Our dealers are asking for an all-wheel-drive robotic lawn mower for large, steep and uneven gardens.
It will work with the charging dock and satellite reference antenna that we already sell.

1. Volume is 50,000 a year. It is a premium product: performance comes first, but it must suit series production.
2. It cuts at least 350 mm wide and sets its own cutting height, from 30 mm or lower to 60 mm or higher.
3. It climbs straight up a 70 per cent bank, crosses a 40 mm kerb and drives at 0.35 m/s or more on the level.
4. It turns round in a passage 1 m wide without tearing the turf.
5. It is no larger than 760 x 570 x 310 mm and no heavier than 20 kg, so that one person can lift it.
6. It mows for 3 hours on a charge, at an average draw of 70 W from a 21.6 V supply.
7. The dock meets its tail with two sprung contacts, side by side, 28 mm apart and 100 mm above the ground (25.2 V, 5 A). An infrared beacon sits on the centreline, 175 mm up.
8. It needs no boundary wire, avoids obstacles that it can see and stops when it touches one.
9. It meets IEC 60335-2-107. The blades stand within 2 seconds of a hand stop or of being lifted, and the hand stop must not depend on software.
10. It stays outdoors all season, in sun, rain and wet clippings, and meets IP56.
11. The owner can change blades and battery. A workshop can change a wheel without opening the electronics.

# The design

**Grip on the bank, slip in the turn**

The bank and the narrow passage pull against each other, so I start there. I plan on 17.6 kg, or 173 N. A 70 per cent bank is 35 degrees, so the pull along it is 173 x sin 35 = 99 N. I estimate the centre of mass at 110 mm high and midway along a 430 mm wheelbase. On the bank the rear wheels then carry 96 N and the front ones 45 N. Rear drive alone would need a friction of 99/96 = 1.03, which wet grass won't give. With all four driven it is 99/141 = 0.70. Driven rear wheels with front castors are therefore out.

Four treaded wheels would climb, but in a turn they drag the front pair sideways and tear the turf. Steered front wheels need a steering drive and room to swing. I choose front wheels whose treads are free rollers: they pull forwards and roll sideways. The mower turns about the middle of its rear axle. Its nose corner sweeps about 606 mm and the other flank needs 257 mm, so a passage of 0.86 m is enough.

Each front wheel has two rows of eight rollers, 38 mm long, on a wheel of 85 mm radius. Inside its rounded ends a roller covers 24 of its 45 degrees. The second row, turned by half a pitch, closes the gaps with 1 to 2 degrees of overlap. The price is that the nose has no sideways grip across a slope. On a 20 degree cross slope the pull on the nose is 59 N x 0.215 m = 12.7 N m, which the wheels must hold by driving unequally.

The climb takes 99 N x 0.085 m = 8.4 N m in all. The rear wheels are rated at 4 N m each and the front ones at 2, so 12 N m is there, and twice that at peak. At a 40 mm kerb a front wheel lifts 43 N over a lever of 72 mm, or 3.1 N m against its 4 N m peak. A direct hub motor would need eight times the torque of the 0.5 N m motor that fits the drum, so a 9:1 planetary set follows it. That gives 4.5 N m before losses, and the set is good for 10. At 45 rpm the wheel runs at 0.40 m/s.

All four hub motors are alike: a die-cast drum on two 6001 bearings round a fixed stainless shaft. The shaft's 11 mm stub is hollow for the lead and flatted against the torque. If one wheel carries the whole nose, 86 N on the outer roller row acts 62 mm beyond the clamp. That is 5.3 N m over 105 mm³, or 51 MPa at the flat.

**Keeping four wheels down**

A stiff frame would lift a driven wheel on rough ground. One rocking beam would cure that without springs, but it would not drop when somebody picks up the mower. I split the beam into two arms on lengthwise pins. They rise 8 degrees and drop 10, which is 23 and 29 mm at the wheel. A magnet in each arm then works a lift switch.

The arms are stainless tube, 22 x 2 mm, and the leads run inside. Each spring is compressed from 92 to 77 mm and pushes with about 46 N. Leaning 22 degrees and 88 mm from the pin, it gives 22 N at the wheel, 167 mm out. The wheel and arm add about 19 N of their own weight. The static load is 43 N, so the nose sits a few millimetres low, and the cutting height is calibrated with the mower on its wheels.

**Cutting between the wheels**

The treads leave 260 mm between front and rear wheels. One 350 mm disc could reach in between the wheels, but centred there it would run 50 mm into the battery's room ahead of the rear axle. Two discs abreast take only 197 mm of the length. Each carries four swinging blades that reach 98.5 mm from its axis, and the axes are 202 mm apart, so the cut is 399 mm. The tips pass with 5 mm between them, which can leave a thin strip on a single straight pass. Staggered discs would close it, but they need a longer recess and an uneven carrier. The strip stays open: trials must show that later passes clear it, or the discs must be staggered.

Each disc has its own 45 W motor at 3000 rpm. Both motors hang in one glass-filled nylon carrier on two 8 mm rods. A Tr8x2 screw moves it 45 mm, from a 70 mm cut to 25 mm. The screw's lead angle of about 5 degrees holds the height without power. The carrier with its motors and discs weighs less than 20 N and the lift is rated at 100 N. Rubber bellows seal the motors where they pass the deck.

A shield on the carrier hangs 7 mm below the blades on each flank at every height. Fixed fins stand outside it, the lowest 34 mm above the ground. With the front wheels on a 40 mm kerb, the rear end of that fin is still about 7 mm clear, the nose's sag included. The discs must be raised first.

**Dry electronics and a stop that still needs a latch**

Chassis and lid form one gasketed box for the drive and main boards, with nine M12 sockets on top. The key board sits outside it under the shell, behind a bonded keypad, and must be varnished. Front leads have slack for the arms, cutter leads have a loop for the lift, and the inner leads let the lid rise 100 mm.

The stop button has 5 mm of travel and a plunger with two stems in sleeves 31 mm long, so a push on its rim doesn't jam it. Two magnets and two sensors hold a hardware line high. When it falls, the motor supply opens and the phases are shorted. The same line falls when both front arms drop.

A satellite receiver, a stereo camera and three ultrasonic sensors guide the mower, and a sprung bumper with 5 mm of travel reports touch. At the tail, two nickel-plated brass plates stand 28 mm apart. They are 40 mm tall, so a low or high stance still meets the dock. The battery is a bought 10 Ah pack.

**Making 50,000**

This volume pays for moulds. Shell and lower body are ASA for sunlight, with 3 mm walls. Chassis, lid and floor covers are PC-ABS, and the rails that scrape along edges are PP. Roller carriers, discs and lift carrier are PA6-GF30 for stiffness. Clamps, brackets, drums and camera pedestal are die-cast aluminium, machined only at seats, joints and holes. The pivot fork is stamped. The axle tubes are only sawn and drilled.

Hub motors, lift unit and shell are built separately. The springs stand nearly slack on the hanging arms, and the shell comes down along their axis, then straight for the last 5 mm. With the side rail off (two screws), four clamp screws and a plug free a wheel. Six screws free the battery hatch, and one shoulder screw frees each blade.

**What the brief gets**

- Volume: the processes suit it. Cost: not costed.
- Cut: met, 399 - 5 = 394 mm wide and 25 to 70 mm high, but the strip between the discs is unsolved. About 57 mm beside a wall stays uncut.
- Bank: torque met; grip to be tested. Kerb: torque and clearance met when it is crossed squarely with the discs raised; grip and slanting crossings to be tested.
- Speed: met, 0.40 m/s.
- Passage: met, 0.86 m. Turf wear: to be tested, as the rear tyres still twist on the spot.
- Size and mass: met as drawn, 690 x 513 x 273 mm and 17.6 kg. The larger pack, the wider bumper, the wheel brakes and the rear axle's drop have 2.4 kg left between them, so both must be checked again.
- Running time: 216 Wh / 70 W = 3.1 h, but only at that average and from a new, full pack, so it isn't shown. Its six cells need all of the dock's 25.2 V to fill, and the blocking diode takes part of it; a MOSFET with less drop must replace the diode. The margin is only 3 per cent, so an aged pack will miss it. Heavy grass, with both cutters at full power, will shorten it. The wheel brakes asked for below will draw current to stay open, and only 216/3 - 70 = 2 W is spare. The pack must be larger, by an allowance for ageing and brakes still to be worked out, and its bay may grow.
- Dock: positions met, with the plates 80 to 120 mm above the ground for contacts at 100 mm, and the infrared receiver at 175 mm; docking to be tested.
- Guidance and obstacles: to be tested. Touch: missed at the flanks and tail. The bumper spans 426 of the 513 mm, so a post can meet the outer 43 mm of either side unfelt. It must reach round the flanks, and the tail needs a touch sensor for reversing.
- Safety standard: missed on lifting and on the hand stop; the rest to be tested. I expect the discs to stand within a second. The hand stop is independent of software only while it is pressed: the button springs back, and then the controller alone keeps the line low. The line needs a hardware latch with a deliberate reset. A lift of the tail or one side relies on the tilt sensor and controller. A 35 degree bank must not trip that sensor, so the tail can rise 430 x sin 35 = 247 mm with the blades turning. Each end of the rear axle needs some drop and a lift switch, and the hardware line must fall when both wheels of one end or side hang. The changes I ask for in this list and below it aren't in the model yet, and they hold up its release.
- IP56: to be tested, above all at the key board, bellows and arm boots.
- Season outdoors: not shown. The natural-rubber tyres and every outer plastic part that isn't ASA need grades stabilised against sun. Corrosion where aluminium grips stainless steel, and clippings packed round the discs, are to be tested.
- Service: met.

Two more weak spots remain. The wheels have no mechanical brake, and I estimate a creep of 0.1 m/s on a 30 degree bank after a stop. All four hub motors need spring-closed brakes, and the drums and wheel plugs may grow for them. At the 20 kg limit, with 96 of every 141 N on the lower pair of wheels, each brake must hold 8.4 x 20/17.6 x 96/141 / 2 = 3.3 N m at its wheel. The lift switches let go at about 9 degrees of arm drop, while a steep climb may use nearly 8. The stiffness of the boots decides that margin, so I check it on first articles. If a boot holds an arm up, a lifted mower keeps cutting, so the boots must be soft enough, even when cold, for the wheel's weight to pull each arm down to its stop.

design.py (build123d, millimetres) builds the pieces and their assembly, and ends with product, the parts list, where each made piece names the folder of its shop programs. Its other words: bodies: what moves as one, the first standing still; joins: how the copies of a body hold; joints: a tree, each at 0 in the pose drawn; stops: copies that meet at the end of a range; couples: gears, screws, belts and cables; rolls: how it runs on the floor; springs: their two ends; cables: drawn only; order: each copy with the way it comes from, and how far; show: about six seconds of the product at work; along: threaded on before the wire is fixed; slings: cloth or cord fast to two bodies; yearly: how many are made in a year; spec: the ratings, loads, sizes and flows of such a product; drives: what moves each axis; unit: two parts of one bought reducer or screw. Part 1 of 4:

FILE: design.py
"""All-wheel-drive robotic lawn mower. x runs toward the tail; the mower's left side is -y."""
from bisect import bisect
from functools import cache
from math import acos, atan2, cos, degrees, hypot, radians, sin, sqrt, tan

from build123d import *


# ---- axles and wheels; a wheel's pieces have z pointing outward from its middle plane
FRONT_X, WHEELBASE, HALF_TRACK, WHEEL_R = 9, 430, 180, 85
REAR_X, AXLE_Z = FRONT_X + WHEELBASE, WHEEL_R
ARM_Y, ARM_START, ARM_RISE, ARM_DROP = 13, 2.5, 8, 10  # each half of the front beam swings on a pin of its own
SPRING_TILT = 22
ROLLERS, ROLLER_R, ROLLER_LENGTH, ROLLER_GROOVES, GROOVE_PITCH, ROW_Z = 8, 16, 38, 6, 5.4, 20
ROLLER_CIRCLE = WHEEL_R - ROLLER_R
ROLLER_PIN_D, ROLLER_PIN_LENGTH, ROLLER_CORE_D = 4, 55, 12
STAR_R, STAR_HEIGHT, STAR_HEAD_R = 51, 7.5, 6.5
TYRE_R, TYRE_BORE_R, TYRE_IN, TYRE_OUT, TYRE_LUGS, LUG_WIDTH, TYRE_STRETCH = 80, 75, -42, 34, 10, 6, 1.6
RIM_KEYS, RIM_TAPER = 10, 0.8
RING_R, CAP_R, CAP_FLAT_R, CAP_TOP, CAP_SCREW_R, CAP_SCREWS, CAP_SEAT = 61, 42, 29, 41, 32, 6, 36
CAP_TAP, CAP_DRILL = 7.5, 10  # blind, so that the drum stays tight
HUB_R, HUB_BORE_R, HUB_OUT, HUB_IN, HUB_WALL, HUB_RIBS = 39, 36, 30, -27, 3, 12
LUG_CIRCLE, LUG_HEIGHT, LUGS = 46, ROW_Z - STAR_HEIGHT, 8
LUG_START = 90 / LUGS
SHAFT_D, SHAFT_IN, SHAFT_OUT, SHAFT_BORE, SHAFT_FLAT, SHAFT_FLAT_END = 12, -70, 26, 6, 4.5, -42
STUB_D, STUB_CONE, STUB_GROOVE = 11, 2, (-66, -63, 9.6)  # the clamped end passes under the seal's lip; its groove: from, to, diameter
COLLAR_D, COLLAR_IN, COLLAR_OUT = 16, -24, -17
BEARING_D, BEARING_WIDTH, OUTER_BEARING_Z, SEAL_D, SEAL_WIDTH = 28, 8, 18, 22, 7  # bearing 6001, lip seal 12 x 22 x 7
BEARING_SEAT, JOURNAL_D = BEARING_D - 0.016, SHAFT_D - 0.02  # N7, for an outer ring that turns, and f6, for an inner ring that stands
KEY_WIDTH, KEY_LENGTH, KEY_Z, KEY_FLOOR = 4, 10, 12.9, 3.5  # DIN 6885 A 4 x 4 x 10
LEAD_SLOT = (-23, -12, 5)  # from, to, width
GEAR_Z, GEAR_TOP, HUB_RATIO = 3, 16, 9
TUBE_D, TUBE_WALL, TUBE_END, PEG_D, PEG_Y, LEAD_HOLE_D, LEAD_HOLE_Y = 22, 2, 108, 5, 97, 14, 27
CLAMP_IN, CLAMP_OUT, CLAMP_GAP, CLAMP_BOSS = 82, 138, 0.5, 8.5
CLAMP_SCREWS = [(side * x, y) for x, y in ((15.5, 88), (11.5, 127)) for side in (-1, 1)]
SADDLE_Y, SADDLE_SPAN, SADDLE_PEG_D = 46, 17, 8
WHEEL_PLUG_D, WHEEL_PLUG_LENGTH, WHEEL_PLUG_STEM = 8.6, 24, 8
PIVOT_D, FORK_GAP, FORK_SHEET, FORK_HALF, FORK_HIGH, FORK_FOOT = 8, 24.4, 2, 46, 38.7, 31
FORK_SCREW, FORK_PEG_D = (24, 32), 6  # from the beam and from the middle; the floor's pegs take the beam's yaw
REST_Y, REST_D, BUFFER_Y, BUFFER_D, BUFFER_HEIGHT = 41, 8, 40.5, 10, 3  # what stops an arm below and above
LIFT_SWITCH_Y, LIFT_SWITCH_RISE, LIFT_SWITCH_D, ARM_MAGNET_D = 38, 0.8, 10, 6.1
CLINCH_HOLE = 5.4  # for a self-clinching nut M4
PIVOT_REACH = FORK_GAP / 2 + 4.8  # to the pin's head and to its clip, each 0.3 clear of a bush
CLIP_D, CLIP_GROOVE = 7, 0.94  # for an E-clip DIN 6799 7
SPRING_Y, SPRING_OFFSET, SPRING_D, SPRING_WIRE, SPRING_SEAT, SPRING_FREE = 101, 26, 18, 2, 4, 92  # wire and free length
BRACKET_RISE, BRACKET_RIM, BRACKET_FRONT, BRACKET_REAR = 62, 7, (-42, 54), (58, 67)  # x along the tilted plate, y
TURRET_D, TURRET_HEIGHT, TURRET_TOP, TURRET_SKIRT = 33, 22, 37, 22
SPRING_LENGTH = BRACKET_RISE + TURRET_HEIGHT - 3 - SPRING_SEAT
BRACKET_SCREWS = [(-10, 43), (44, 51), (17, 14)]  # the innermost holds the spring's overhang
BRACKET_BOSS_D, NOSE_RIB, NOSE_RIB_GAP = 7, 1.5, 1  # the ribs' thickness at the tip, and their room over the brackets
BOOT_STEPS, BOOT_WALL = [(FORK_HALF + 0.3, 63), (63, 68), (68, 73), (73, 77)], 1.7  # y from, to
BOOT_FLANGE, BOOT_FLANGE_THICK = 7, (1.8, 5)  # reach beside and above the window; thickness at the floor and at the top
WINDOW = (FRONT_X - 21, FRONT_X + 21, 65, 113)  # for the beam: x from, to, z from, to

# ---- shell
WALL = 3
RIDGE = [(-110, 99), (-85, 118), (-59, 134), (14, 170), (98, 200), (183, 222), (261, 239), (320, 246), (380, 248), (450, 244.5), (521, 236), (580, 224)]  # x, z along the middle
SPINE_RISE = [(-110, 22), (20, 25), (85, 24), (155, 15), (200, 8), (260, 1), (320, 0), (450, 0), (580, 0)]  # of the nose's spine over the dome
SPINE_HALF = [(-110, 38), (-60, 42), (60, 54), (180, 57), (300, 57), (580, 57)]
DOME_RADIUS = [(-110, 450), (60, 490), (170, 590), (244, 495), (320, 445), (450, 440), (580, 440)]  # across
SPINE_FLANK, CREASE_RADIUS = 36, 6
SEAM = [(-120, 106), (-5, 119, 200), (86, 142, 30), (152, 122, 40), (318, 160), (367, 172), (467, 209), (590, 216)]  # x, z of the seam with the lower body
NOSE_CORNERS = [(-88, 46, 110, 18), (80, 71, 140, 22), (164, 248, 125, 20)]  # x, y, z and radius at the seam
TAIL_CORNERS = [(467, 73, 209, 8), (552, 37, 214, 10)]
WING_CORNER, POST_CORNER, ARCH_CORNER = (367, 233, 172, 5), (318, 237, 160, 4), (345, 92, 167, 8)
SHELL_CORNERS, SHELL_LEANS = [*NOSE_CORNERS, WING_CORNER, *TAIL_CORNERS], [12, 8, 15, 20, 14, 14, 12]  # nose, its side, shoulder, flank, wing, tail's side, tail
WING_CREASE, WING_FALL = [(400, 56), (320, 221)], [(-0.3, 0.27), (0.5, 0.3), (1.25, 0.06)]  # behind this line the wing falls away, by so much along it
TAIL_FACET = [(400, 56, 244.5), (461, 69, 226), (550, 29, 228)]  # three points of the chamfer along the tail
SENSOR_D, SENSOR_HOLE, SENSOR_RING_D, SENSOR_TILT = 16, 19, 21, 4
NOSE_SENSOR, SIDE_SENSOR, SIDE_SENSOR_TURN = (59, 0, 197), (197, 110, 208), 22
NOSE_BLISTER = [(0, 16.5, 13), (16, 21, 12.5), (37, 23, 0)]  # distance behind the face, half width, height over the sensor's axis
SIDE_BLISTER = [(0, 16.5, 13), (20, 19, 13.5), (48, 15, 6)]
BLISTER_BLEND = 8
LAMP = [(320, 163.5, 1), (367, 175, 1), (392, 185, 1), (364, 188, 1), (323, 184, 1)]  # x, z
LAMP_DEPTH, LAMP_WINDOW, LAMP_PRISM = 1.5, (333, 353, 175, 181), 6
STOP = [(335, 19, 4), (378, 46, 4), (400, 32, 4)]
STOP_X, STOP_POST_Y, STOP_FLOOR, STOP_TRAVEL, STOP_SHOULDER, STOP_TOP = 368, 19, 238, 5, 249, 256
SLEEVE_D, SLEEVE_LOW, SLEEVE_HIGH, PLUNGER_D, PLUNGER_SEAT = 14, 216, 247, 10.4, 244  # the stop button's guides
STOP_MAGNET_Y, STOP_MAGNET_TOP = 6.5, 224
SPOUT_X, SPOUT_END = 387, 210  # drains the stop button's well past the key board
LIP, LIP_THICK, LIP_RUNS, SOCKET_RIM = 4, 1.4, [(88, 305), (475, 560)], 2.5  # behind the seam, x from and to; round the shell's bosses
KEYPAD = [(283, 22, 12), (307, 37, 12), (311, 62, 12), (338, 62, 12), (338, 35, 12), (309, 20, 8)]
KEYS = [(324, 47, 22), (295, 10, 17)]  # x, y, diameter
KEYPAD_DEPTH, KEY_STEM, KEY_RIM, KEY_SKIN = 1.5, 3, 5, 0.9
RAIN_X, RAIN_Y, RAIN_FLOOR, RAIN_PIN_D, RAIN_PIN_LENGTH = 261, 5.5, 235, 3, 10
KEY_BOARD_Z, KEY_BOARD, KEY_BOARD_SCREWS = 226, (280, 400, -58, 58), [(306, 50), (392, 46)]
RTK_X, RTK_Z, RTK_SPAN = 468, 226, 35
BODY_SCREWS = [(-52, 0, 118), (60, 33, 166), (343, 185, 174), (419, 104, 198)]  # x, y and z at which the shell stands on the lower body

# ---- lower body and what closes it below
FLOOR_Z, SKID_Z, SKIN = 62, 55, 2.5
BODY_CORNERS, BODY_LEANS = [*NOSE_CORNERS, POST_CORNER, ARCH_CORNER, *TAIL_CORNERS], [-6, -5, -1, -1, -1, -6, -4, -9]
POCKET = [(11, 76, 6), (145, 74, 6), (145, 143, 7), (11, 113, 7)]  # along the flank from the shoulder, z
POCKET_LEDGE, POCKET_STEP, POCKET_DEPTH, POCKET_RISE = 99, 3, 44, 0.6
RECESS = [(112, 109, 20), (163, 216, 14), (310, 216, 10), (327, 105, 30)]  # for the discs
CHASSIS = [(85, 74, 6), (165, 244, 18), (315, 233, 3), (340, 90, 6)]
DECK_Z, FLOOR_RIBS = 95, [-38, -24, 42, 84, 470, 495]
DRAIN_D, FLOOR_DRAINS = 4, [(-46, 16), (-31, 0), (FRONT_X, 0), (60, 0), (430, 22), (463, 36), (482, 12), (508, 8)]
CHASSIS_DRAINS, NOSE_DRAINS, HATCH_DRAINS = [(98, 25), (333, 30)], [(-40, 0), (50, 0)], [(435, 24), (505, 0)]
CHASSIS_SCREWS, RAIL_SCREWS = [(98, 50), (334.5, 66)], [(187, 226), (287, 226)]
NOSE_COVER, NOSE_COVER_SCREWS = [(-78, 38, 15), (84, 61, 3)], [(-62, 24), (72, 50)]
HATCH, HATCH_SCREWS = [(341, 77, 4), (460, 56, 20), (524, 30, 9)], [(356, 62), (408, 54), (508, 20)]
BAY, BAY_TOP, BATTERY = (349, 415, -44, 44), 204, (351, 413, -42, 42, 62, 198)
BATTERY_LEAD, BATTERY_SOCKET_D, BUSH_HOLE = (398, 17.5), 16, 10
RAIL = [(84, 228), (146, 257), (362, 237)]  # x, y of its outer face
RAIL_Z, RAIL_TOP, RAIL_FINS = 52, 68, [(85, 99, 130, 136, 81), (317, 323, 353, 362, 82)]  # x at foot, top, top and foot of each fin, its height
GUARD_HALF, GUARD_FINS = 66, [(211, 34), (219, 39), (234, 46)]  # y and lower edge of each fin
CONTACT_THICK, CONTACT_PITCH, PANEL = 1.2, 26, (-24, 24, -140, -26)
CONTACT_Z, KEY_SWITCH_Z, INFRARED_Z, CONTACT_SPAN = -128, -72, -40, 14  # down the tail's face from the seam
INFRARED_HOLE = (0, INFRARED_Z, 10)

# ---- bumper
BAR_FRONT, BAR_REAR, BAR_HALF, BAR_LOW, BAR_HIGH, BAR_DRAFTS = -136, -109, 213, 71, 117, [13, 35, 22, 35]  # below, end, above, end
BAR_NOTCH = [(-121, 115, 4), (-108, 130)]
BACK_FRONT, BACK_REAR, BUMP, BUMPER_Z, BUMPER_POST_Y, BUMPER_SENSOR_Y, PLUG_SCREW_Y = -104, -99, 5, 92, 120, 165, 17
BAR_GUIDES, MAGNET_POST, NOSE_SEAT, NOSE_GUSSETS = [45, 140], 15.5, -81.8, [9, 25]
NOSE_HOLES = [(-PLUG_SCREW_Y, 4.6), (0, 8), (PLUG_SCREW_Y, 4.6)]  # y and diameter, for the bumper's screws and leads
BACK_POCKETS, BACK_POCKET_PITCH, BUMPER_LIGHT = 15, 16.5, (-119, -109, -1.5, 1.5, 105.6, 108)

# ---- camera
BASE = [(99, 20, 2), (87, 29, 3), (87, 52, 9), (192, 58, 7), (194, 28, 4), (168, 20, 2)]
BASE_THICK, BASE_SCREWS, BASE_FINS, CAMERA_LEAD_X = 2.5, [(98, 38), (181, 44)], [33, 38, 43, 48], 137
HEAD = [(227, 30, 30), (234, 57, 4), (251, 57, 4), (260, 31, 30)]  # z, y
HEAD_FRONT, HEAD_JOINT, HEAD_REAR, HEAD_WALL, LENS_Y, LENS_Z, LENS_D = 109, 152, 167, 2, 46, 242, 13
HEAD_SCREW, NECK_SCREW, CAMERA_SCREW_Y, CAMERA_BOARD_X = (17, 253.5), (141, 16), 26, 122
HEAT_POST, HEAT_PAD = (123.5, 128.5, -12, 12), 1  # carries the processor's heat to the pedestal
VISOR = [(107, 264.5, 64), (122, 270, 63.5), (138, 273, 62.5), (152, 271.5, 61.5), (167, 265, 59)]  # x, crown, half width
VISOR_EDGE, VISOR_TAB = 255, (120, 146, 242)

# ---- cutting unit and electrics, drawn at the highest cut
CUT_HIGH, LIFT, DISC_X, DISC_Y, DISC_R, DISC_Z = 70, 45, 224, 101, 82, 80
BLADES, BLADE_CIRCLE, BLADE_LENGTH, BLADE_WIDTH, BLADE_THICK, BLADE_HOLE, BLADE_PITCH, BLADE_BEVEL = 4, 73, 38, 19, 0.7, 6.2, 12, 20
DISC_SCREW_R, HUB_FLANGE_D, HUB_BOSS_D, CUTTER_SHAFT_D = 14, 38, 18, 8
CUTTER_KEY, CUTTER_KEY_Z, CUTTER_KEY_FLOOR, CUTTER_KEY_TOP = (2, 8), 83, 2.8, 5  # DIN 6885 A 2 x 2 x 8
INSERT_HOLE, INSERT_LENGTH = 5.6, 6  # for a heat-set insert M4 with a knurl of 6.3
SHIELD_R, SHIELD_ARC, SHIELD_EDGE, SHIELD_RIB, SHIELD_SLOTS = 103, 50, CUT_HIGH - 7, 22, [25, 30, 35, 40, 45]  # arc, ribs and slots in degrees from the flank
CUP_R, CUP_FLOOR, MOTOR_D, MOTOR_LENGTH, MOTOR_SCREW_R = 31, 94, 52, 56, 17
CARRIER_Z, CARRIER_TOP, ROD_Y, ROD_D, ROD_Z, ROD_LENGTH, GUIDE_Z, GUIDE_D = 166, 176, 42, 8, 96.5, 85, 148, 8.2
HUB_RING, MOTOR_RING, CORD, RING_GROOVE = 75, 44, 1.5, 1.15  # O-rings, squeezed by 23 per cent
COLLAR_R, CUFF, CUFF_STRETCH, CUFF_WALL, CUFF_NECK, LEAD_PITCH = 35.5, 6, 0.5, 1.8, 2, 2
FOLDS, FOLD_ROOT_R, FOLD_DEPTH, FOLD_WALL, FOLD_BEND = 4, 33.5, 7, 1, 0.5  # of the lift's bellows; the wall is square to its faces
LID, HUMP = [(122, 100, 10), (149, 156, 14), (307, 156, 6), (316, 100, 20)], [(177, 149, 42), (340, 149)]
LID_SHELF, LID_TOP, LID_FLANGE, FLANGE_THICK, VENT = 150, 186, 10, 4.4, (214, 70)
FOAM, GASKET, GASKET_LIP = 3, 2, 2  # closed-cell foam, the gap to which it is squeezed, and how far its groove runs under the flange
LID_SCREWS = [(116.5, 45), (129.3, 128), *((x, 161.5) for x in (168, 224, 280)), (317.2, 128), (321.5, 45)]
LID_SOCKETS = {"nose": (144, 0, LID_SHELF, 180), "front left": (140, -100, LID_SHELF, 90), "front right": (140, 100, LID_SHELF, -90),  # x, y, z, way of the lead
               "rear left": (296, -133, LID_TOP, 0), "rear right": (296, 133, LID_TOP, 0), "battery": (279, 116, LID_TOP, 0),
               "tail": (297, 98, LID_TOP, 0), "keys": (297, -98, LID_TOP, 0), "camera": (279, -116, LID_TOP, 180)}
SOCKET_D, SOCKET_BELOW, OUTLET = 12, 11.5, (18, 0, 18)  # M12 connectors: how far a socket hangs under its face, and where the lead leaves its plug
BOARD_HALF, BOARD_HOLES, BOARD_REST_Y, BOARD_THICK = (22, 76), (17.5, 71.5), 24, 1.6
HEADER_HEIGHT, SMALL_HEADERS = 9, {"switches": 4, "keys": 4, "camera": 4, "lift": 7.5}  # a mated plug stands twice as high, and its lead bends only above it
FRONT_BOARD, REAR_BOARD, MAIN_BOARD = (151, 0, 104), (290, 0, 104), (288, 0, 172)  # the main board hangs face down in the lid
DRIVE_PLUGS = {"left": (-12, -56), "right": (-12, 56), "cutter": (12, 31), "main": (12, -33), "switches": (-16, 0)}  # on the board
MAIN_PLUGS = {"battery": (7, 62), "tail": (-12, 61), "keys": (-8, -63), "camera": (9, -63), "front": (-16, 4), "rear": (15, 4), "lift": (17, -18)}
KEY_PLUGS = {name: (KEY_BOARD[0], y) for name, y in (("left", -40), ("nose", -16), ("rain", 0), ("radio", 16), ("right", 40))}  # at its edges
KEY_PLUGS |= {"left lamp": (346, KEY_BOARD[2]), "right lamp": (346, KEY_BOARD[3]), "main": (366, KEY_BOARD[2]),
              "receiver": (KEY_BOARD[1], 12), "dock": (KEY_BOARD[1], -12)}
GEAR_BOX, GEAR_SCREWS, NUT_SPAN, HOME = (193, 239, -16, 16, DECK_Z, 117), [(201, 21), (233, 21)], 8, (200, -34, 107)
BUMPER_SPRING, BUMPER_SPRING_FREE = (11, 0.9, BACK_REAR - BAR_FRONT - 2 * SKIN), 42  # outside, wire, fitted length
STOP_SPRING, STOP_SPRING_FREE = (12.4, 0.9, STOP_TOP - 1 - STOP_FLOOR), 26
HALL, MAGNET_SEAT = (-7, 7, -4, 4, 0, 8), 6.15
PILOT = {2.9: 2.3, 3.5: 2.8, 4.2: 3.5}  # holes for thread-forming screws

# ---------------------------------------------------------------- shapes that many pieces use
CUT, KEEP = Mode.SUBTRACT, Mode.INTERSECT
UP, DOWN, OUT, AFT, AHEAD = (0, 0, 1), (0, 0, -1), (0, 1, 0), (1, 0, 0), (-1, 0, 0)
ACROSS = Plane.YZ  # sections (y, z) carried along x
SIDES = (-1, 1)


def slope(angle):
    return tan(radians(angle))


def both(points):
    """Each point, left and right of the middle."""
    return [(x, side * y, *rest) for x, y, *rest in points for side in (SIDES if y else (1,))]


def ring_of(count, radius, start=0):
    return [(radius * cos(radians(start + 360 * k / count)), radius * sin(radians(start + 360 * k / count))) for k in range(count)]


def post(at, d, length, draft=0, way=UP):
    """A round post, pin or bore of diameter d at its foot, which narrows by the draft."""
    plane = Plane(at, z_dir=way)
    return Solid.make_cone(d / 2, d / 2 - length * slope(draft), length, plane) if draft else Solid.make_cylinder(d / 2, length, plane)


def pilot(at, screw, depth, way=UP):
    """The cored hole in which a screw forms its thread."""
    return post(at, PILOT[screw], depth, 0.6, way)


def block(x0, x1, y0, y1, z0, z1):
    return Solid.make_box(abs(x1 - x0), abs(y1 - y0), abs(z1 - z0), Plane((min(x0, x1), min(y0, y1), min(z0, z1))))


def outline(corners):
    """A face in XY through corners (x, y) or (x, y, radius)."""
    path = []
    for before, here, after in zip(corners[-1:] + corners[:-1], corners, corners[1:] + corners[:1]):
        at, r = Vector(*here[:2]), here[2] if len(here) > 2 else 0
        back, on = (Vector(*before[:2]) - at).normalized(), (Vector(*after[:2]) - at).normalized()
        half = radians(back.get_angle(on)) / 2
        path.append([at + back * (r / tan(half)), at + (back + on).normalized() * (r / sin(half) - r), at + on * (r / tan(half))] if r else [at])
    edges = []
    for bend, following in zip(path, path[1:] + path[:1]):
        edges += [Edge.make_three_point_arc(*bend)] if len(bend) > 1 else []
        edges.append(Edge.make_line(bend[-1], following[0]))
    return Face(Wire(edges))


def inset(corners, by):
    """The corners of an outline whose sides have moved inward, all alike or each by its own amount."""
    count = len(corners)
    by = by if isinstance(by, (list, tuple)) else [by] * count
    turn = 1 if sum(a[0] * b[1] - a[1] * b[0] for a, b in zip(corners, corners[1:] + corners[:1])) > 0 else -1
    lines = []
    for a, b, move in zip(corners, corners[1:] + corners[:1], by):
        run = hypot(b[0] - a[0], b[1] - a[1])
        nx, ny = -turn * (b[1] - a[1]) / run, turn * (b[0] - a[0]) / run
        lines.append((nx, ny, nx * a[0] + ny * a[1] + move))
    moved = []
    for k, corner in enumerate(corners):
        (ax, ay, ad), (bx, by_, bd) = lines[k - 1], lines[k]
        cross, r = ax * by_ - ay * bx, corner[2] if len(corner) > 2 else 0
        shrink = min(by[k - 1], by[k], key=abs) * (1 if cross * turn > 0 else -1)
        moved.append(((ad * by_ - ay * bd) / cross, (ax * bd - ad * bx) / cross, r and max(r - shrink, 0.5)))
    return moved


def mirrored(half):
    """The whole outline from its corners on the side of positive second coordinate."""
    return [*half, *[(x, -y, *rest) for x, y, *rest in half[::-1] if y]]


def oblong(x0, x1, y0, y1, r=0):
    return [(x0, y0, r), (x1, y0, r), (x1, y1, r), (x0, y1, r)]


def prism(corners, start, end, draft=0, on=Plane.XY):
    """The outline carried from one level of a plane to another, narrowing by the draft on the way."""
    first = on * Pos(0, 0, start) * outline(corners)
    if not draft:
        return Solid.extrude(first, on.z_dir * (end - start))
    rise = abs(end - start)
    last = outline(inset(corners, [rise * slope(a) for a in draft] if isinstance(draft, (list, tuple)) else rise * slope(draft)))
    return Solid.make_loft([first.outer_wire(), (on * Pos(0, 0, end) * last).outer_wire()], ruled=True)


def turned(profile):
    """A body of revolution about z from the corners (radius, z[, corner radius]) of its section."""
    return Solid.revolve(Plane.XZ * outline(profile), 360, Axis.Z)


def pair(shape):
    return [shape, shape.mirror(Plane.XZ)]


def between(table, x):
    """The value of a table at x, on a smooth curve through its rows."""
    k = min(max(bisect([row[0] for row in table], x) - 1, 0), len(table) - 2)

    def rate(i):
        a, b = table[max(i - 1, 0)], table[min(i + 1, len(table) - 1)]
        return (b[1] - a[1]) / (b[0] - a[0])

    step = table[k + 1][0] - table[k][0]
    t = (x - table[k][0]) / step
    return (1 + 2 * t) * (1 - t) ** 2 * table[k][1] + t * t * (3 - 2 * t) * table[k + 1][1] + step * t * (1 - t) * ((1 - t) * rate(k) - t * rate(k + 1))


def walled(corners, leans, wall, bottom, top):
    """A body of flat walls through the corners (x, y, z, radius) of one side, each leaning inward by its angle, less a wall's thickness."""
    ring, leans = mirrored(corners), [*leans[1:], *leans[-2::-1]]
    planes = []
    for a, b, lean in zip(ring, ring[1:] + ring[:1], leans):
        heading = atan2(b[1] - a[1], b[0] - a[0]) + acos(-slope(lean) * (b[2] - a[2]) / hypot(b[0] - a[0], b[1] - a[1]))
        nx, ny = cos(heading), sin(heading)
        planes.append((nx, ny, slope(lean), nx * a[0] + ny * a[1] + slope(lean) * a[2] - wall / cos(radians(lean))))

    def level(z):
        points = []
        for k, corner in enumerate(ring):
            (ax, ay, at, ad), (bx, by, bt, bd) = planes[k - 1], planes[k]
            ad, bd, cross = ad - at * z, bd - bt * z, ax * by - ay * bx
            points.append(((ad * by - ay * bd) / cross, (ax * bd - ad * bx) / cross, max(corner[3] + (wall if cross > 0 else -wall), 1)))
        return (Pos(0, 0, z) * outline(points)).outer_wire()

    return Solid.make_loft([level(bottom), level(top)], ruled=True)


# ---------------------------------------------------------------- shell
def crown(x, y):
    """The height of the shell's top."""
    t = min(max((abs(y) - between(SPINE_HALF, x)) / SPINE_FLANK, 0), 1)
    return between(RIDGE, x) - y * y / (2 * between(DOME_RADIUS, x)) - between(SPINE_RISE, x) * t ** 3 * (10 - 15 * t + 6 * t * t)


def tail_facet():
    a, b, c = map(Vector, TAIL_FACET)
    return Plane(a, z_dir=(c - a).cross(b - a))


def wing_crease(t):
    """A point of the crease across the wing, from its root (0) to the lamp (1), and the way in which the wing falls from it."""
    (x0, y0), (x1, y1) = WING_CREASE
    x, y = x0 + t * (x1 - x0), y0 + t * (y1 - y0)
    return Vector(x, y, crown(x, y)), Vector(y1 - y0, x0 - x1).normalized() - Vector(0, 0, between(WING_FALL, t))


def over_wing(wall):
    """All that lies above the facets of the wing and the tail."""
    def section(behind):
        a, b, c = (at + fall * behind - Vector(0, 0, 1.12 * wall) for at, fall in (wing_crease(t) for t, _ in WING_FALL))
        corners = [c, Vector(c.X, c.Y, 320), Vector(a.X, a.Y, 320), a]
        return Wire([Edge.make_spline([a, b, c]), *(Edge.make_line(p, q) for p, q in zip(corners, corners[1:]))])

    room = Solid.make_loft([section(-25), section(100)], ruled=True) + block(TAIL_CORNERS[0][0] + 8, 600, 5, 90, 150, 290)
    return room & prism(oblong(-400, 400, -400, 400), -wall, 300, on=tail_facet()) & block(280, 590, 8, 300, 100, 280)


def ceiling(x, y):
    """The height of the shell's inside."""
    root, end, tail = wing_crease(0)[0], wing_crease(1)[0], tail_facet()
    run, here = Vector(end.X - root.X, end.Y - root.Y), Vector(x - root.X, abs(y) - root.Y)
    at, fall = wing_crease(here.dot(run) / run.dot(run))
    edge = tail.origin.Z - (tail.z_dir.X * (x - tail.origin.X) + tail.z_dir.Y * (abs(y) - tail.origin.Y)) / tail.z_dir.Z
    return min(crown(x, y), max(at.Z + here.dot(fall) * fall.Z, edge)) - WALL


def hanging(x, y, z, d):
    """A boss from a height up into the shell's wall."""
    normal = Vector(ceiling(x - 2, y) - ceiling(x + 2, y), ceiling(x, y - 2) - ceiling(x, y + 2), 4)
    return post((x, y, z), d, ceiling(x, y) + 6 - z, -0.7) - post((x, y, ceiling(x, y) + 1.3), 30, 12, way=normal)


@cache
def dome(wall=0):
    """All that lies under the shell's top, less a wall's thickness."""
    ball = [(wall * sin(radians(tilt)) * dx, wall * sin(radians(tilt)) * dy, wall * cos(radians(tilt)))
            for tilt in range(0, 65, 8) for dx, dy in ring_of(12, 1)] if wall else [(0, 0, 0)]

    def across(x):
        half = between(SPINE_HALF, x)
        right = [half * 0.45, half * 0.8, *(half + SPINE_FLANK * k / 6 for k in range(8)), half + SPINE_FLANK + 20, 145, 185, 230, 275]
        return [-y for y in right[::-1]] + [0] + right

    sections = []
    for x in range(-105, 576, 34):
        top = [(x, y, min(crown(x + dx, y + dy) - dz for dx, dy, dz in ball)) for y in across(x)]
        foot = [top[-1], (x, top[-1][1], -60), (x, top[0][1], -60), top[0]]
        sections.append(Wire([Edge.make_spline(top, parameters=across(DISC_X)), *(Edge.make_line(a, b) for a, b in zip(foot, foot[1:]))]))
    return Solid.make_loft(sections)


def under_crown(lift):
    return Pos(0, 0, lift) * dome()


def under_seam(lift=0):
    return prism([*[(x, z + lift, *r) for x, z, *r in SEAM], (SEAM[-1][0], -100), (SEAM[0][0], -100)], -300, 300, on=Plane.XZ)


def skirt(wall):
    return walled(SHELL_CORNERS, SHELL_LEANS, wall, 92, 252)


def sensor_faces():
    """The face of each ultrasonic sensor, with z looking out, and the rows of its blister."""
    x, y, z = SIDE_SENSOR
    spots = [(NOSE_SENSOR, 180, NOSE_BLISTER), *(((x, side * y, z), side * (90 + SIDE_SENSOR_TURN), SIDE_BLISTER) for side in SIDES)]
    return [(Plane(at, (-sin(radians(turn)), cos(radians(turn)), 0), (cos(radians(turn)), sin(radians(turn)), slope(SENSOR_TILT))), rows)
            for at, turn, rows in spots]


def blister(face, rows, wall):
    """The hood behind a sensor and the scoop before it."""
    def oval(behind, half, height, middle):
        return Wire(face * Pos(0, middle, -behind) * Rot(0, 0, 90) * Edge.make_ellipse(height, half))

    sunk = 17
    cowl = Solid.make_loft([oval(max(behind, wall), half - wall, max(top + sunk, half + 1) - wall, min(top - half - 1, -sunk)) for behind, half, top in rows])
    scoop = Solid.make_loft([oval(behind, half + wall, sunk + 11.2 + wall, sunk) for behind, half in ((wall, 17.5), (-40, 21))], ruled=True)
    return cowl, scoop


def stop_well(wall):
    return prism(inset(mirrored(STOP), -1 - wall), STOP_FLOOR - wall, STOP_TOP + 4, -20)


def rain_well(wall):
    return prism(inset(oblong(RAIN_X - 5, RAIN_X + 5, -11, 11, 2), -wall), RAIN_FLOOR - wall, RAIN_FLOOR + 12, -20)


@cache
def hood(wall=0):
    """The shell as one solid that runs on below the seam, less a wall's thickness."""
    body = skirt(wall) & dome(wall)
    top = max((face for face in body.faces() if face.center().Z > 150), key=lambda face: face.area)
    body = body.fillet(CREASE_RADIUS - wall, top.edges())
    body -= pair(over_wing(wall))
    for face, rows in sensor_faces():
        cowl, scoop = blister(face, rows, wall)
        joined = body + cowl
        if not wall:
            joined = joined.fillet(BLISTER_BLEND, [edge for edge in new_edges(body, cowl, combined=joined) if face.to_local_coords(edge @ 0.5).Z < -1])
        body = joined - scoop
    return body - stop_well(wall) - rain_well(wall)


def lamp_seat(gap=0):
    return prism(inset(LAMP, gap), -300, -150, on=Plane.XZ) - skirt(LAMP_DEPTH)


def spring_plane(side=1, rise=0):
    """Square to a suspension spring, on its axis."""
    return Plane((Pos(FRONT_X, 0, AXLE_Z) * Rot(0, -SPRING_TILT, 0) * Pos(SPRING_OFFSET, side * SPRING_Y, rise)))


def bracket_top(x):
    plate = spring_plane(1, BRACKET_RISE).origin
    return plate.Z + (x - plate.X) * slope(SPRING_TILT)


def bracket_slot():
    return spring_plane(1, BRACKET_RISE).location * block(BRACKET_FRONT[0] - 0.5, BRACKET_REAR[0] + 0.5,
                                                          35 - SPRING_Y, 200, -BRACKET_RIM - 0.3, 0.3) - skirt(WALL + 0.3)


def lamp_window():
    x0, x1, z0, z1 = LAMP_WINDOW
    return block(x0, x1, 215, 245, z0, z1) - skirt(WALL + 0.3)


def sensor_holes():
    return [post(face.origin + face.z_dir * 0.5, SENSOR_HOLE, WALL + 0.6, way=-face.z_dir) for face, _ in sensor_faces()]


def shell_bosses():
    """x, y, height of the lower end and screw of each boss that hangs inside."""
    return [*((x, y, z, 4.2) for x, y, z in both(BODY_SCREWS)),
            *((x, y, KEY_BOARD_Z + BOARD_THICK, 2.9) for x, y in both(KEY_BOARD_SCREWS)),
            *((RTK_X, side * RTK_SPAN, RTK_Z + 2, 2.9) for side in SIDES)]


def stop_guides(play, top=SLEEVE_HIGH):
    """The stop button's two plungers, or with play their bores."""
    return [post((STOP_X, side * STOP_POST_Y, SLEEVE_LOW), PLUNGER_D + play, top - SLEEVE_LOW, 0.6) for side in SIDES]


def lead_seat():
    return CAMERA_LEAD_X, 0, crown(CAMERA_LEAD_X, 0) - WALL / 2 - 7


def seam_lip():
    """Hangs inside the lower body's wall, lines up the seam and turns water down."""
    band = tub(WALL + 0.3) - walled(BODY_CORNERS, [1] * len(BODY_LEANS), WALL + 0.3 + LIP_THICK, 92, 252)
    band = (band & skirt(WALL - 0.6)) - under_seam(-LIP)
    return [band & prism(oblong(x0, x1, -280, 280), 226, 100, 0.6) for x0, x1 in LIP_RUNS]


def lead_collar(d):
    """Round the camera's lead, above and below the shell's wall."""
    middle = crown(CAMERA_LEAD_X, 0) - WALL / 2
    return [post((CAMERA_LEAD_X, 0, middle), d, 7, 0.6, way) for way in (UP, DOWN)]


def nose_ribs():
    """Carry the springs' overhang across the nose: through the brackets' outer bosses, along both flanks of the inner ones, and between."""
    front, rear, inner = (x for x, _ in BRACKET_SCREWS)
    ahead, behind = (inner + side * BRACKET_BOSS_D / 2 for side in SIDES)
    room = skirt(WALL - 1) & under_crown(-WALL / 2)
    return [prism(oblong(x - NOSE_RIB / 2, x + NOSE_RIB / 2, -70, 70), bracket_top(x) + NOSE_RIB_GAP, crown(x, 0), -0.6) & room
            for x in (front, (front + ahead) / 2, ahead, behind, (behind + rear) / 2, rear)]


def make_shell(drilled=True):
    plate = spring_plane(1, BRACKET_RISE)
    with BuildPart() as shell:
        add(hood())
        add(hood(WALL), mode=CUT)
        add(under_seam(), mode=CUT)
        add([*pair(bracket_slot()), *pair(lamp_seat()), prism(mirrored(KEYPAD), 200, 260) - under_crown(-KEYPAD_DEPTH)], mode=CUT)
        add(pair(lamp_window()), mode=CUT)
        add(seam_lip())
        # bosses
        bosses = [hanging(x, y, z, 2 * screw) for x, y, z, screw in shell_bosses()]
        bosses += [hanging(x, y, bracket_top(x) - 4, BRACKET_BOSS_D) - prism(oblong(-90, 90, -200, 0), -30, 0, on=plate) for x, y in both(BRACKET_SCREWS)]
        bosses += [hanging(x, y, crown(x, y) - 14, 7) for x, y in both(BASE_SCREWS)]
        bosses += [post((STOP_X, side * STOP_POST_Y, STOP_FLOOR - 1), SLEEVE_D + 0.4, abs(end - STOP_FLOOR + 1), 0.6, way)
                   for side in SIDES for end, way in ((SLEEVE_HIGH, UP), (SLEEVE_LOW, DOWN))]
        bosses += [post((SPOUT_X, 0, STOP_FLOOR - 1), 7, STOP_FLOOR - 1 - SPOUT_END, 0.6, DOWN), *lead_collar(BUSH_HOLE + 4.6)]
        add([*bosses, *(post((RAIN_X, side * RAIN_Y, RAIN_FLOOR - 1), 6.5, 6, 1, DOWN) for side in SIDES)])
        add(nose_ribs())
        holes = [pilot((x, y, z), screw, ceiling(x, y) - z - 1) for x, y, z, screw in shell_bosses()]
        holes += [pilot((x, y, bracket_top(x) - 4), 3.5, ceiling(x, y) - bracket_top(x) + 3.5) for x, y in both(BRACKET_SCREWS)]
        holes += [pilot((x, y, crown(x, y) + 2), 3.5, 14, DOWN) for x, y in both(BASE_SCREWS)]
        holes += [post((x, y, STOP_FLOOR - 8), d - KEY_RIM, 25) for x, y, d in both(KEYS)]
        holes += [post((RAIN_X, side * RAIN_Y, RAIN_FLOOR + 1), RAIN_PIN_D - 0.08, 10, way=DOWN) for side in SIDES]
        holes += stop_guides(0.3)
        holes.append(post((SPOUT_X, 0, STOP_FLOOR + 1), 4, STOP_FLOOR + 2 - SPOUT_END, 0.6, DOWN))
        holes.append(post(lead_seat(), BUSH_HOLE, 15, -0.6))
        add([*holes, post((STOP_X, 0, STOP_FLOOR + 0.5), 13, 1.5, way=DOWN)], mode=CUT)  # the stop spring's seat
        if drilled:
            add(sensor_holes(), mode=CUT)
    return shell.part


def make_lamp_lens(side):
    (x0, z0, _), (x1, z1, _) = LAMP[:2]
    along = Plane.XZ * Pos(x0, z0) * Rot(0, 0, degrees(atan2(z1 - z0, x1 - x0)))
    with BuildSketch(along) as lattice:
        with GridLocations(LAMP_PRISM, 0, 30, 1):
            for turn in (-30, 30):
                Rectangle(0.6, 80, rotation=turn)
        with GridLocations(0, LAMP_PRISM * cos(radians(30)), 1, 9):
            Rectangle(160, 0.6)
    grooves = extrude(lattice.sketch, -300) & prism([(x0 + 2.5, z0 + 2.5), (361, 175.4), (358, 183), (x0 + 4.5, 181.5)], -300, -150, on=Plane.XZ)
    with BuildPart() as lens:
        add(lamp_seat(0.2))
        add(hood(), mode=KEEP)
        add(grooves - skirt(0.3), mode=CUT)
        if side < 0:
            mirror(about=Plane.XZ, mode=Mode.REPLACE)
    return lens.part


def make_keypad():
    with BuildPart() as keypad:
        add(prism(inset(mirrored(KEYPAD), 0.3), 200, 260) & under_crown(-0.2))
        add([post((x, y, 200), d, 60) & under_crown(0.3) for x, y, d in both(KEYS)])
        add([under_crown(-KEYPAD_DEPTH), *(post((x, y, 200), d - KEY_RIM, 60) & under_crown(0.3 - KEY_SKIN) for x, y, d in both(KEYS))], mode=CUT)  # the keys flex
        foot = KEY_BOARD_Z + BOARD_THICK + 5.25  # just over the key switches
        add([post((x, y, foot), KEY_STEM, crown(x, y) - 0.15 - foot, -1) for x, y, _ in both(KEYS)])
    return keypad.part


def stop_body(wall):
    corners = inset(mirrored([(x, y, 6) for x, y, _ in STOP]), wall)
    steps = [(STOP_FLOOR + STOP_TRAVEL - wall, corners), (STOP_SHOULDER - wall / 2, inset(corners, 0.4)), (STOP_TOP - wall, inset(corners, 9 - wall / 2))]
    return Solid.make_loft([(Pos(0, 0, z) * outline(ring)).outer_wire() for z, ring in steps], ruled=True)


def make_stop_cap():
    rim, wall = STOP_FLOOR + STOP_TRAVEL, 2
    with BuildPart() as cap:
        add(stop_body(0))
        add(stop_body(wall), mode=CUT)
        foot, roof = PLUNGER_SEAT + 3, STOP_TOP - wall
        for side in SIDES:  # bosses for the plungers
            add(post((STOP_X, side * STOP_POST_Y, foot), 6.4, roof - foot + 0.5, -0.6))
            add(pilot((STOP_X, side * STOP_POST_Y, foot), 2.9, roof - foot), mode=CUT)
        add(post((STOP_X, 0, rim), 8.6, roof - rim + 0.5, -0.6))  # centres the spring
        add(post((STOP_X, 0, rim), 5.6, roof - rim, 1), mode=CUT)
    return cap.part

def make_stop_plunger():
    """Guides the cap in the shell's sleeves, and carries its two magnets, south pole up, away from the key board."""
    foot, top = SLEEVE_LOW - WALL, STOP_TOP - 2.3
    with BuildPart() as plunger:
        add(prism(oblong(STOP_X - 7.5, STOP_X + 7.5, -STOP_POST_Y - 7.5, STOP_POST_Y + 7.5, 7), foot, SLEEVE_LOW, 1))
        add(stop_guides(0, top))
        for side in SIDES:
            guide, magnet = (STOP_X, side * STOP_POST_Y), (STOP_X, side * STOP_MAGNET_Y)
            add([post((*guide, PLUNGER_SEAT), 6, PLUNGER_SEAT - foot, -0.5, DOWN), post((*guide, PLUNGER_SEAT), 3.2, 3),
                 post((*guide, PLUNGER_SEAT + 3), 6.55, top - PLUNGER_SEAT, -0.6)], mode=CUT)
            add(post((*magnet, SLEEVE_LOW), 9.2, STOP_MAGNET_TOP - SLEEVE_LOW, 1))
            add([post((*magnet, STOP_MAGNET_TOP), 5.83, 3, way=DOWN), post((*magnet, foot), 5.4, STOP_MAGNET_TOP - foot - 4.6, 1)], mode=CUT)
    return plunger.part


def make_sensor_ring():
    bore, hole, rim = SENSOR_D / 2 - 0.2, SENSOR_HOLE / 2 + 0.2, SENSOR_RING_D / 2
    with BuildPart() as ring:
        add(turned([(bore, 1.2), (rim, 1.2, 0.8), (rim, 0), (hole, 0), (hole, -2.6), (hole - 0.4, -WALL), (bore, -WALL)]))
    return ring.part


def make_rain_pin():
    with BuildPart() as pin:
        add(turned(rain_pin_section()))
    return pin.part


def rain_pin_section():
    r = RAIN_PIN_D / 2
    return [(0, -RAIN_PIN_LENGTH), (r - 0.3, -RAIN_PIN_LENGTH), (r, 0.5 - RAIN_PIN_LENGTH), (r, 0), (2.5, 0), (2.5, 1), (1.8, 1.8), (0, 1.8)]


# ---------------------------------------------------------------- lower body
def tub(wall):
    return walled(BODY_CORNERS, BODY_LEANS, wall, FLOOR_Z + wall, 225 + wall)


def flank():
    """The right flank: x runs along it from the shoulder, y is the height, z the depth into the body."""
    along = (Vector(*POST_CORNER[:2]) - Vector(*NOSE_CORNERS[-1][:2])).normalized()
    return Plane(NOSE_CORNERS[-1][:2], along, (along.Y, -along.X, 0))


def along_flank(section):
    """A section (depth, height) carried along the flank."""
    side = flank()
    return prism(section, -200, 20, on=Plane(side.origin, side.z_dir, -side.x_dir))


def pocket_slope(lower):
    """All that lies under the pocket's ledge and sloping floor, lowered by so much."""
    step, knee = POCKET_STEP + lower, POCKET_LEDGE - lower * 0.6
    return [(step + 0.8, knee, 7 - lower), (90, knee + (90 - step) * POCKET_RISE), (90, 40)]


def pocket_block():
    """The block of the pocket's walls, under its roof."""
    side, (front, *_), (rear, *_) = flank(), POCKET[0], POCKET[1]
    plan = [(front - WALL, 1.8), (rear + WALL, 1.8), (rear + WALL - 9, POCKET_DEPTH + WALL), (front - WALL + 3, POCKET_DEPTH + WALL)]
    walls = prism([tuple(side.from_local_coords((u, 0, depth)))[:2] for u, depth in plan], FLOOR_Z - 8, 160, [-0.6, 0.6, 0.6, 0.6])
    (_, high, _), (_, low, _) = POCKET[2:]
    rise = (high - low) / (rear - front)
    roof = [(-20, 0), (180, 0), (180, low + (180 - front) * rise + WALL), (-20, low + (-20 - front) * rise + WALL)]
    return walls & prism(roof, -2, 60, 2, on=side)


def pocket():
    """The hand grip in the flank."""
    mouth = prism(POCKET, -2, POCKET_DEPTH - 1, [2, 12.5, 2, 5.5], on=flank())
    return mouth - along_flank([(POCKET_STEP + 0.5, 40), *pocket_slope(0)]) + prism(inset(POCKET, -3), -2, 2.4, 42, on=flank())


def under_pocket():
    inner = POCKET_STEP + SKIN
    return along_flank([(4, 40), (4.4, 71.5), (inner + 0.3, 71.5), *pocket_slope(SKIN + 0.3)]) & pocket_block()


def tail_face():
    """z looks out of the tail, y runs up it to the seam."""
    x, _, z, _ = TAIL_CORNERS[-1]
    return Plane((x, 0, z), (0, 1, 0), (1, 0, slope(BODY_LEANS[-1])))


def contact_screws():
    return [(side * CONTACT_SPAN, CONTACT_Z + rise) for side in SIDES for rise in (0, CONTACT_PITCH)]


def tail_holes():
    return [*((u, v, 3.4) for u, v in contact_screws()), (0, KEY_SWITCH_Z, 16.5)]


def nose_x(z):
    """Where the tip of the lower body's nose lies at a height."""
    return NOSE_CORNERS[0][0] + (z - NOSE_CORNERS[0][2]) * slope(BODY_LEANS[0])


def pillar(x, y, z, wall):
    """A hollow pillar that carries a boss of the shell; its screw goes in from below."""
    foot = FLOOR_Z - (1 if wall else -1) if x < DISC_X else z - 16
    top = z - wall if wall else z + SOCKET_RIM
    return post((x, y, top), 13.6 - 1.7 * wall, top - foot, -0.7, DOWN)


def beam_window(reach):
    """In the nose's right wall, with the sunk frame round it."""
    corners = oblong(*WINDOW, 5)
    frame = prism(inset(corners, [0.5, -3, -3, -3]), -reach, -46, on=Plane.XZ) - tub(0.8)
    return prism(corners, -reach, -48.5, on=Plane.XZ) + frame


def fork_spots(y):
    """On the fork's front and rear foot."""
    return both([(FRONT_X + way * FORK_SCREW[0], y) for way in SIDES])


def wing(lift=0):
    corners = [POST_CORNER, WING_CORNER, TAIL_CORNERS[0], (TAIL_CORNERS[0][0] - 8, 66), (ARCH_CORNER[0] - 12, 80)]
    return prism(inset([corner[:2] for corner in corners], [2, 1.5, 0, 0, 0]), 140, 230) & under_seam(lift)


def bay(wall):
    x0, x1, y0, y1 = BAY
    return prism(inset(oblong(x0, x1, y0, y1, 4), -wall), FLOOR_Z + (1 if wall else 0), BAY_TOP + wall, 0.6)


def make_lower_body(drilled=True):
    floor = FLOOR_Z + WALL
    with BuildPart() as body:
        add(tub(0))
        add(under_seam(), mode=KEEP)
        add(pair(wing() - under_seam(-SKIN)))
        add(tub(WALL), mode=CUT)
        add(pair(pocket_block() & walled(BODY_CORNERS, BODY_LEANS, 0.5, FLOOR_Z, 225)))
        add([*pair(pocket()), *pair(under_pocket())], mode=CUT)
        add(prism(inset(mirrored(RECESS), -SKIN - 0.7), FLOOR_Z - 1, floor + 1), mode=CUT)
        add(pair(beam_window(75)), mode=CUT)
        # inside
        add(bay(SKIN))
        add([bay(0), post((*BATTERY_LEAD, BAY_TOP - 1), BATTERY_SOCKET_D + 0.3, 5)], mode=CUT)
        for x, y, z in both(BODY_SCREWS):
            add(pillar(x, y, z, 0) - under_seam(-1) if x > DISC_X else pillar(x, y, z, 0))
        add([pillar(x, y, z, SKIN) for x, y, z in both(BODY_SCREWS)], mode=CUT)
        add([post((x, y, z + 1), 4.6, 5, way=DOWN) for x, y, z in both(BODY_SCREWS)], mode=CUT)
        add([post((x, y, z), 8.7, SOCKET_RIM, -20) for x, y, z in both(BODY_SCREWS)], mode=CUT)  # funnels that centre the shell's bosses
        add([post((x, y, floor - 1), FORK_PEG_D, FORK_SHEET + 1, 1) for x, y in fork_spots(0)])
        rest = AXLE_Z - (REST_Y + REST_D / 2 - ARM_Y) * slope(ARM_DROP) - TUBE_D / 2 / cos(radians(ARM_DROP))
        add([post((FRONT_X, side * REST_Y, rest), REST_D, rest - floor + 1, -1, DOWN) for side in SIDES])
        ribs = [prism(oblong(x - 1, x + 1, -80, 80), floor - 1, floor + 12, 0.6)
                for x in FLOOR_RIBS] + [prism(oblong(BAY[1] + 1, 540, -0.9, 0.9), floor - 1, floor + 7, 0.6)]
        ribs += [rib for way in SIDES for rib in pair(prism(oblong(REAR_X + way * SADDLE_SPAN - 1, REAR_X + way * SADDLE_SPAN + 1, SADDLE_Y, 90),
                                                            floor - 1, AXLE_Z - 4, 0.6))]
        ribs += [rib for y in NOSE_GUSSETS for rib in pair(prism(oblong(-95, NOSE_COVER_SCREWS[0][0] + 1, y - 1.1, y + 1.1),
                                                                 floor - 1, BUMPER_Z + 6, [0.6, 35, 0.6, 0]))]
        ribs += pair(block(-95, NOSE_SEAT, *NOSE_GUSSETS, floor, BUMPER_Z - 1))  # seats of the bumper's screws
        add([rib & tub(1) for rib in ribs])
        for side in SIDES:  # cradles of the rear axle
            add(prism(oblong(REAR_X - SADDLE_SPAN, REAR_X + SADDLE_SPAN, side * SADDLE_Y - 1.4, side * SADDLE_Y + 1.4), floor - 1, AXLE_Z - 2, 0.6))
            add([post((REAR_X + way * SADDLE_SPAN, side * SADDLE_Y, floor - 1), 8.6, AXLE_Z - floor + 1, 0.7) for way in SIDES])
            add([pilot((REAR_X + way * SADDLE_SPAN, side * SADDLE_Y, AXLE_Z), 4.2, AXLE_Z - floor, DOWN) for way in SIDES], mode=CUT)
        add(post((REAR_X, -SADDLE_Y - 5, AXLE_Z), TUBE_D, 2 * SADDLE_Y + 10, way=OUT), mode=CUT)
        add(pair(post((REAR_X, SADDLE_Y + 7, AXLE_Z), TUBE_D + 0.5, 30, way=OUT)), mode=CUT)
        standing = both([*CHASSIS_SCREWS, *NOSE_COVER_SCREWS, *HATCH_SCREWS])
        add([post((x, y, floor - 1), 7.4, 12, 1) for x, y in standing])
        add([pilot((x, y, FLOOR_Z), 3.5, 11.5) for x, y in standing], mode=CUT)
        for x, y in both(RAIL_SCREWS):
            add(post((x, y, FLOOR_Z), 8, 50, -0.6) & pair(along_flank([(2, 40), (2, POCKET_LEDGE - 3), *pocket_slope(1)]))[y < 0] - pair(pocket())[y < 0])
        add([pilot((x, y, FLOOR_Z), 4.2, 18) for x, y in both(RAIL_SCREWS)], mode=CUT)
        add([post((x, y, FLOOR_Z), 4.5, WALL) for x, y in fork_spots(FORK_SCREW[1])], mode=CUT)
        add([post((x, y, FLOOR_Z), DRAIN_D, WALL + 4) for x, y in both([*FLOOR_DRAINS, (FRONT_X, REST_Y)])], mode=CUT)
        for y, d in NOSE_HOLES:
            add(Plane((nose_x(BUMPER_Z - 6) - 1, y, BUMPER_Z - 6), z_dir=(1, 0, 0)) * post((0, 0, 0), d, 6), mode=CUT)
        if drilled:
            add([tail_face() * post((u, v, 1), d, 6, way=DOWN) for u, v, d in (*tail_holes(), INFRARED_HOLE)], mode=CUT)
    return body.part


def tray(corners, screws, drains, depth):
    """A shallow cover open to the top, with drains and with sunk seats for its screws."""
    body = prism(corners, FLOOR_Z, FLOOR_Z - depth, 14) - prism(inset(corners, SKIN), FLOOR_Z, FLOOR_Z - depth + SKIN, 14)
    body -= [post((x, y, FLOOR_Z - depth), DRAIN_D, SKIN) for x, y in drains]
    body += [post((x, y, FLOOR_Z), 11.5, depth - 1, -2, DOWN) for x, y in screws]
    body += block(corners[0][0], corners[0][0] + 1, -5, 5, FLOOR_Z - 2, FLOOR_Z)  # land for the gate
    return body - [post((x, y, FLOOR_Z - SKIN), 7.6, depth, -2, DOWN) for x, y in screws] - [post((x, y, FLOOR_Z + 1), 3.9, 5, way=DOWN) for x, y in screws]


def make_nose_cover():
    with BuildPart() as cover:
        add(tray(mirrored(NOSE_COVER), both(NOSE_COVER_SCREWS), both(NOSE_DRAINS), FLOOR_Z - SKID_Z))
    return cover.part


def make_hatch():
    x0, x1, y0, y1 = BAY
    with BuildPart() as hatch:
        add(tray(mirrored(HATCH), both(HATCH_SCREWS), both(HATCH_DRAINS), FLOOR_Z - SKID_Z))
        add([prism(oblong(362, end, y - 2, y + 2, 1.5), SKID_Z + 0.5, SKID_Z - 1.5, 15) for y, end in ((-38, 450), (-10, 495), (10, 495), (38, 450))])  # skids
        add(prism(inset(oblong(x0, x1, y0, y1, 4), -2.6), SKID_Z + 1, FLOOR_Z - GASKET, 1))  # land of the gasket
        add(prism(oblong(x0, x1, y0, y1, 4), SKID_Z + SKIN, FLOOR_Z, -1), mode=CUT)
        add([prism(oblong(x0 - 1, x1 + 1, y - 0.9, y + 0.9), SKID_Z + 1, FLOOR_Z - GASKET, 1) for y in (-24, 0, 24)])  # ribs under the battery
    return hatch.part


def make_rail(side):
    (x0, y0), (x1, y1), (x2, y2) = RAIL
    with BuildPart() as rail:
        add(prism([(x0, y0), (x1, y1, 25), (x2, y2), (x2, y2 - 3.3), (x1 + 0.6, y1 - 3.4, 22), (x0, y0 - 3.6)], RAIL_Z, 86, 0.7))
        (a, b, c, d, front), (e, f, g, h, rear) = RAIL_FINS
        edge = [(a - 1, RAIL_Z - 1), (h + 0.4, RAIL_Z - 1), (g, rear, 4), (f, rear, 4), (e, RAIL_TOP, 3), (d, RAIL_TOP - 1, 3),
                (c, front, 4), (b, front, 4), (a + 4, RAIL_Z + 4), (a - 0.8, RAIL_Z + 4)]
        add(prism(edge, -260, -200, on=Plane.XZ), mode=KEEP)
        first, last = RAIL_SCREWS[0][0] - 14, RAIL_SCREWS[1][0] + 14
        add(prism([(x0 + 1.5, y0 - 0.5), (x0 + 4, y0 - 7, 2), (x1 + 4, 240, 20), (first, 219, 5), (last, 219, 5),
                   (322, y2 - 5, 5), (x2 - 2, y2 - 5), (x2 - 2, y2 - 1.5), (x1, y1 - 2.4)], RAIL_Z, SKID_Z))
        toe = [(x0 - 5, y0 - 2.6, 1), (x0 + 3, y0 + 1.2), (x0 + 3, y0 - 2.2), (x0 - 5, y0 - 6, 1)]
        add(prism(toe, RAIL_Z, RAIL_Z + 3.5, 1))
        add([post((x, y, RAIL_Z), 4.6, 3) for x, y in RAIL_SCREWS], mode=CUT)
        if side < 0:
            mirror(about=Plane.XZ, mode=Mode.REPLACE)
    return rail.part


def make_guard():
    """About the middle between its screws."""
    (first, y), (last, _) = RAIL_SCREWS
    span, plate = (last - first) / 2, RAIL_Z - SKIN
    with BuildPart() as guard:
        with BuildSketch(Plane.XY.offset(plate)):
            add(outline(oblong(-GUARD_HALF, GUARD_HALF, GUARD_FINS[0][0] - 2 - y, GUARD_FINS[-1][0] + 2 - y, 3)))
            with Locations((0, (GUARD_FINS[0][0] + GUARD_FINS[1][0]) / 2 - y)), GridLocations(40, 0, 3, 1):
                SlotOverall(30, 3.5, mode=CUT)
            with GridLocations(40, 0, 2, 1):
                SlotOverall(30, 7, mode=CUT)
            with GridLocations(2 * span, 0, 2, 1):
                Circle(2.3, mode=CUT)
        extrude(amount=SKIN)
        for fin, edge in GUARD_FINS:
            add(prism(oblong(3 - GUARD_HALF, GUARD_HALF - 3, fin - y - 1.2, fin - y + 1.2), plate + 0.5, edge, [1, 35, 1, 35]))
    return guard.part


# ---------------------------------------------------------------- bumper
def bar_body(wall):
    rear = inset(oblong(-BAR_HALF, BAR_HALF, BAR_LOW, BAR_HIGH, 7), [wall / cos(radians(draft)) for draft in BAR_DRAFTS])
    front = inset([corner[:2] for corner in rear], [(BAR_REAR - BAR_FRONT - wall) * slope(draft) for draft in BAR_DRAFTS])
    rings = [(BAR_REAR, rear), (BAR_FRONT + wall, [(y, z, 5 - wall) for y, z, _ in front])]
    body = Solid.make_loft([(ACROSS * Pos(0, 0, x) * outline(ring)).outer_wire() for x, ring in rings], ruled=True)
    return body if wall else body.fillet(2.5, body.faces().sort_by(Axis.X)[0].edges())


def make_bumper_bar():
    inside = BAR_FRONT + SKIN
    with BuildPart() as bar:
        add(bar_body(0))
        add(bar_body(SKIN), mode=CUT)
        add(prism(mirrored(BAR_NOTCH), BUMPER_Z + 10, BAR_HIGH + 1), mode=CUT)
        add(block(BAR_REAR - 1.8, BAR_REAR, -7, 7, BAR_LOW, BAR_LOW + 1))  # land for the gate
        for side in SIDES:  # guide posts and magnet holders
            add(post((BACK_REAR, side * BUMPER_POST_Y, BUMPER_Z), 7.8, BACK_REAR - inside + 0.5, -0.5, AHEAD))
            add(pilot((BACK_REAR, side * BUMPER_POST_Y, BUMPER_Z), 4.2, BACK_REAR - inside - 0.5, AHEAD), mode=CUT)
            add(post((inside - 0.5, side * BUMPER_SENSOR_Y, BUMPER_Z), 9.5, MAGNET_POST + 0.5, 1, AFT))
            add([post((inside + MAGNET_POST, side * BUMPER_SENSOR_Y, BUMPER_Z), d, depth, draft, AHEAD) for d,
                 depth, draft in ((MAGNET_SEAT, 3, 0), (5, MAGNET_POST, 1))], mode=CUT)
        for y in BAR_GUIDES:  # ribs that slide in the back's box and take blows from above and below
            add(pair(prism(oblong(y - 1, y + 1, 82.9, 103.8), inside - 0.5, -115, 0.5, on=ACROSS)))
            add(pair(prism(oblong(y - 1, y + 1, BAR_LOW, BAR_HIGH), inside - 0.5, inside + 4.5, 0.5, on=ACROSS) & bar_body(SKIN / 2)))
    return bar.part


def back_pockets():
    pockets = [block(BACK_FRONT + 1, BACK_REAR - 1, y - 7, y + 7, BAR_HIGH - 3, BAR_HIGH + 5)
               for y in (BACK_POCKET_PITCH * (k - (BACK_POCKETS - 1) / 2) for k in range(BACK_POCKETS))]
    return [*pockets, block(*BUMPER_LIGHT[:5], BAR_HIGH + 5), post((BUMPER_LIGHT[0] + 2, 0, BUMPER_LIGHT[4] + 1), 2.6, 4, way=DOWN)]
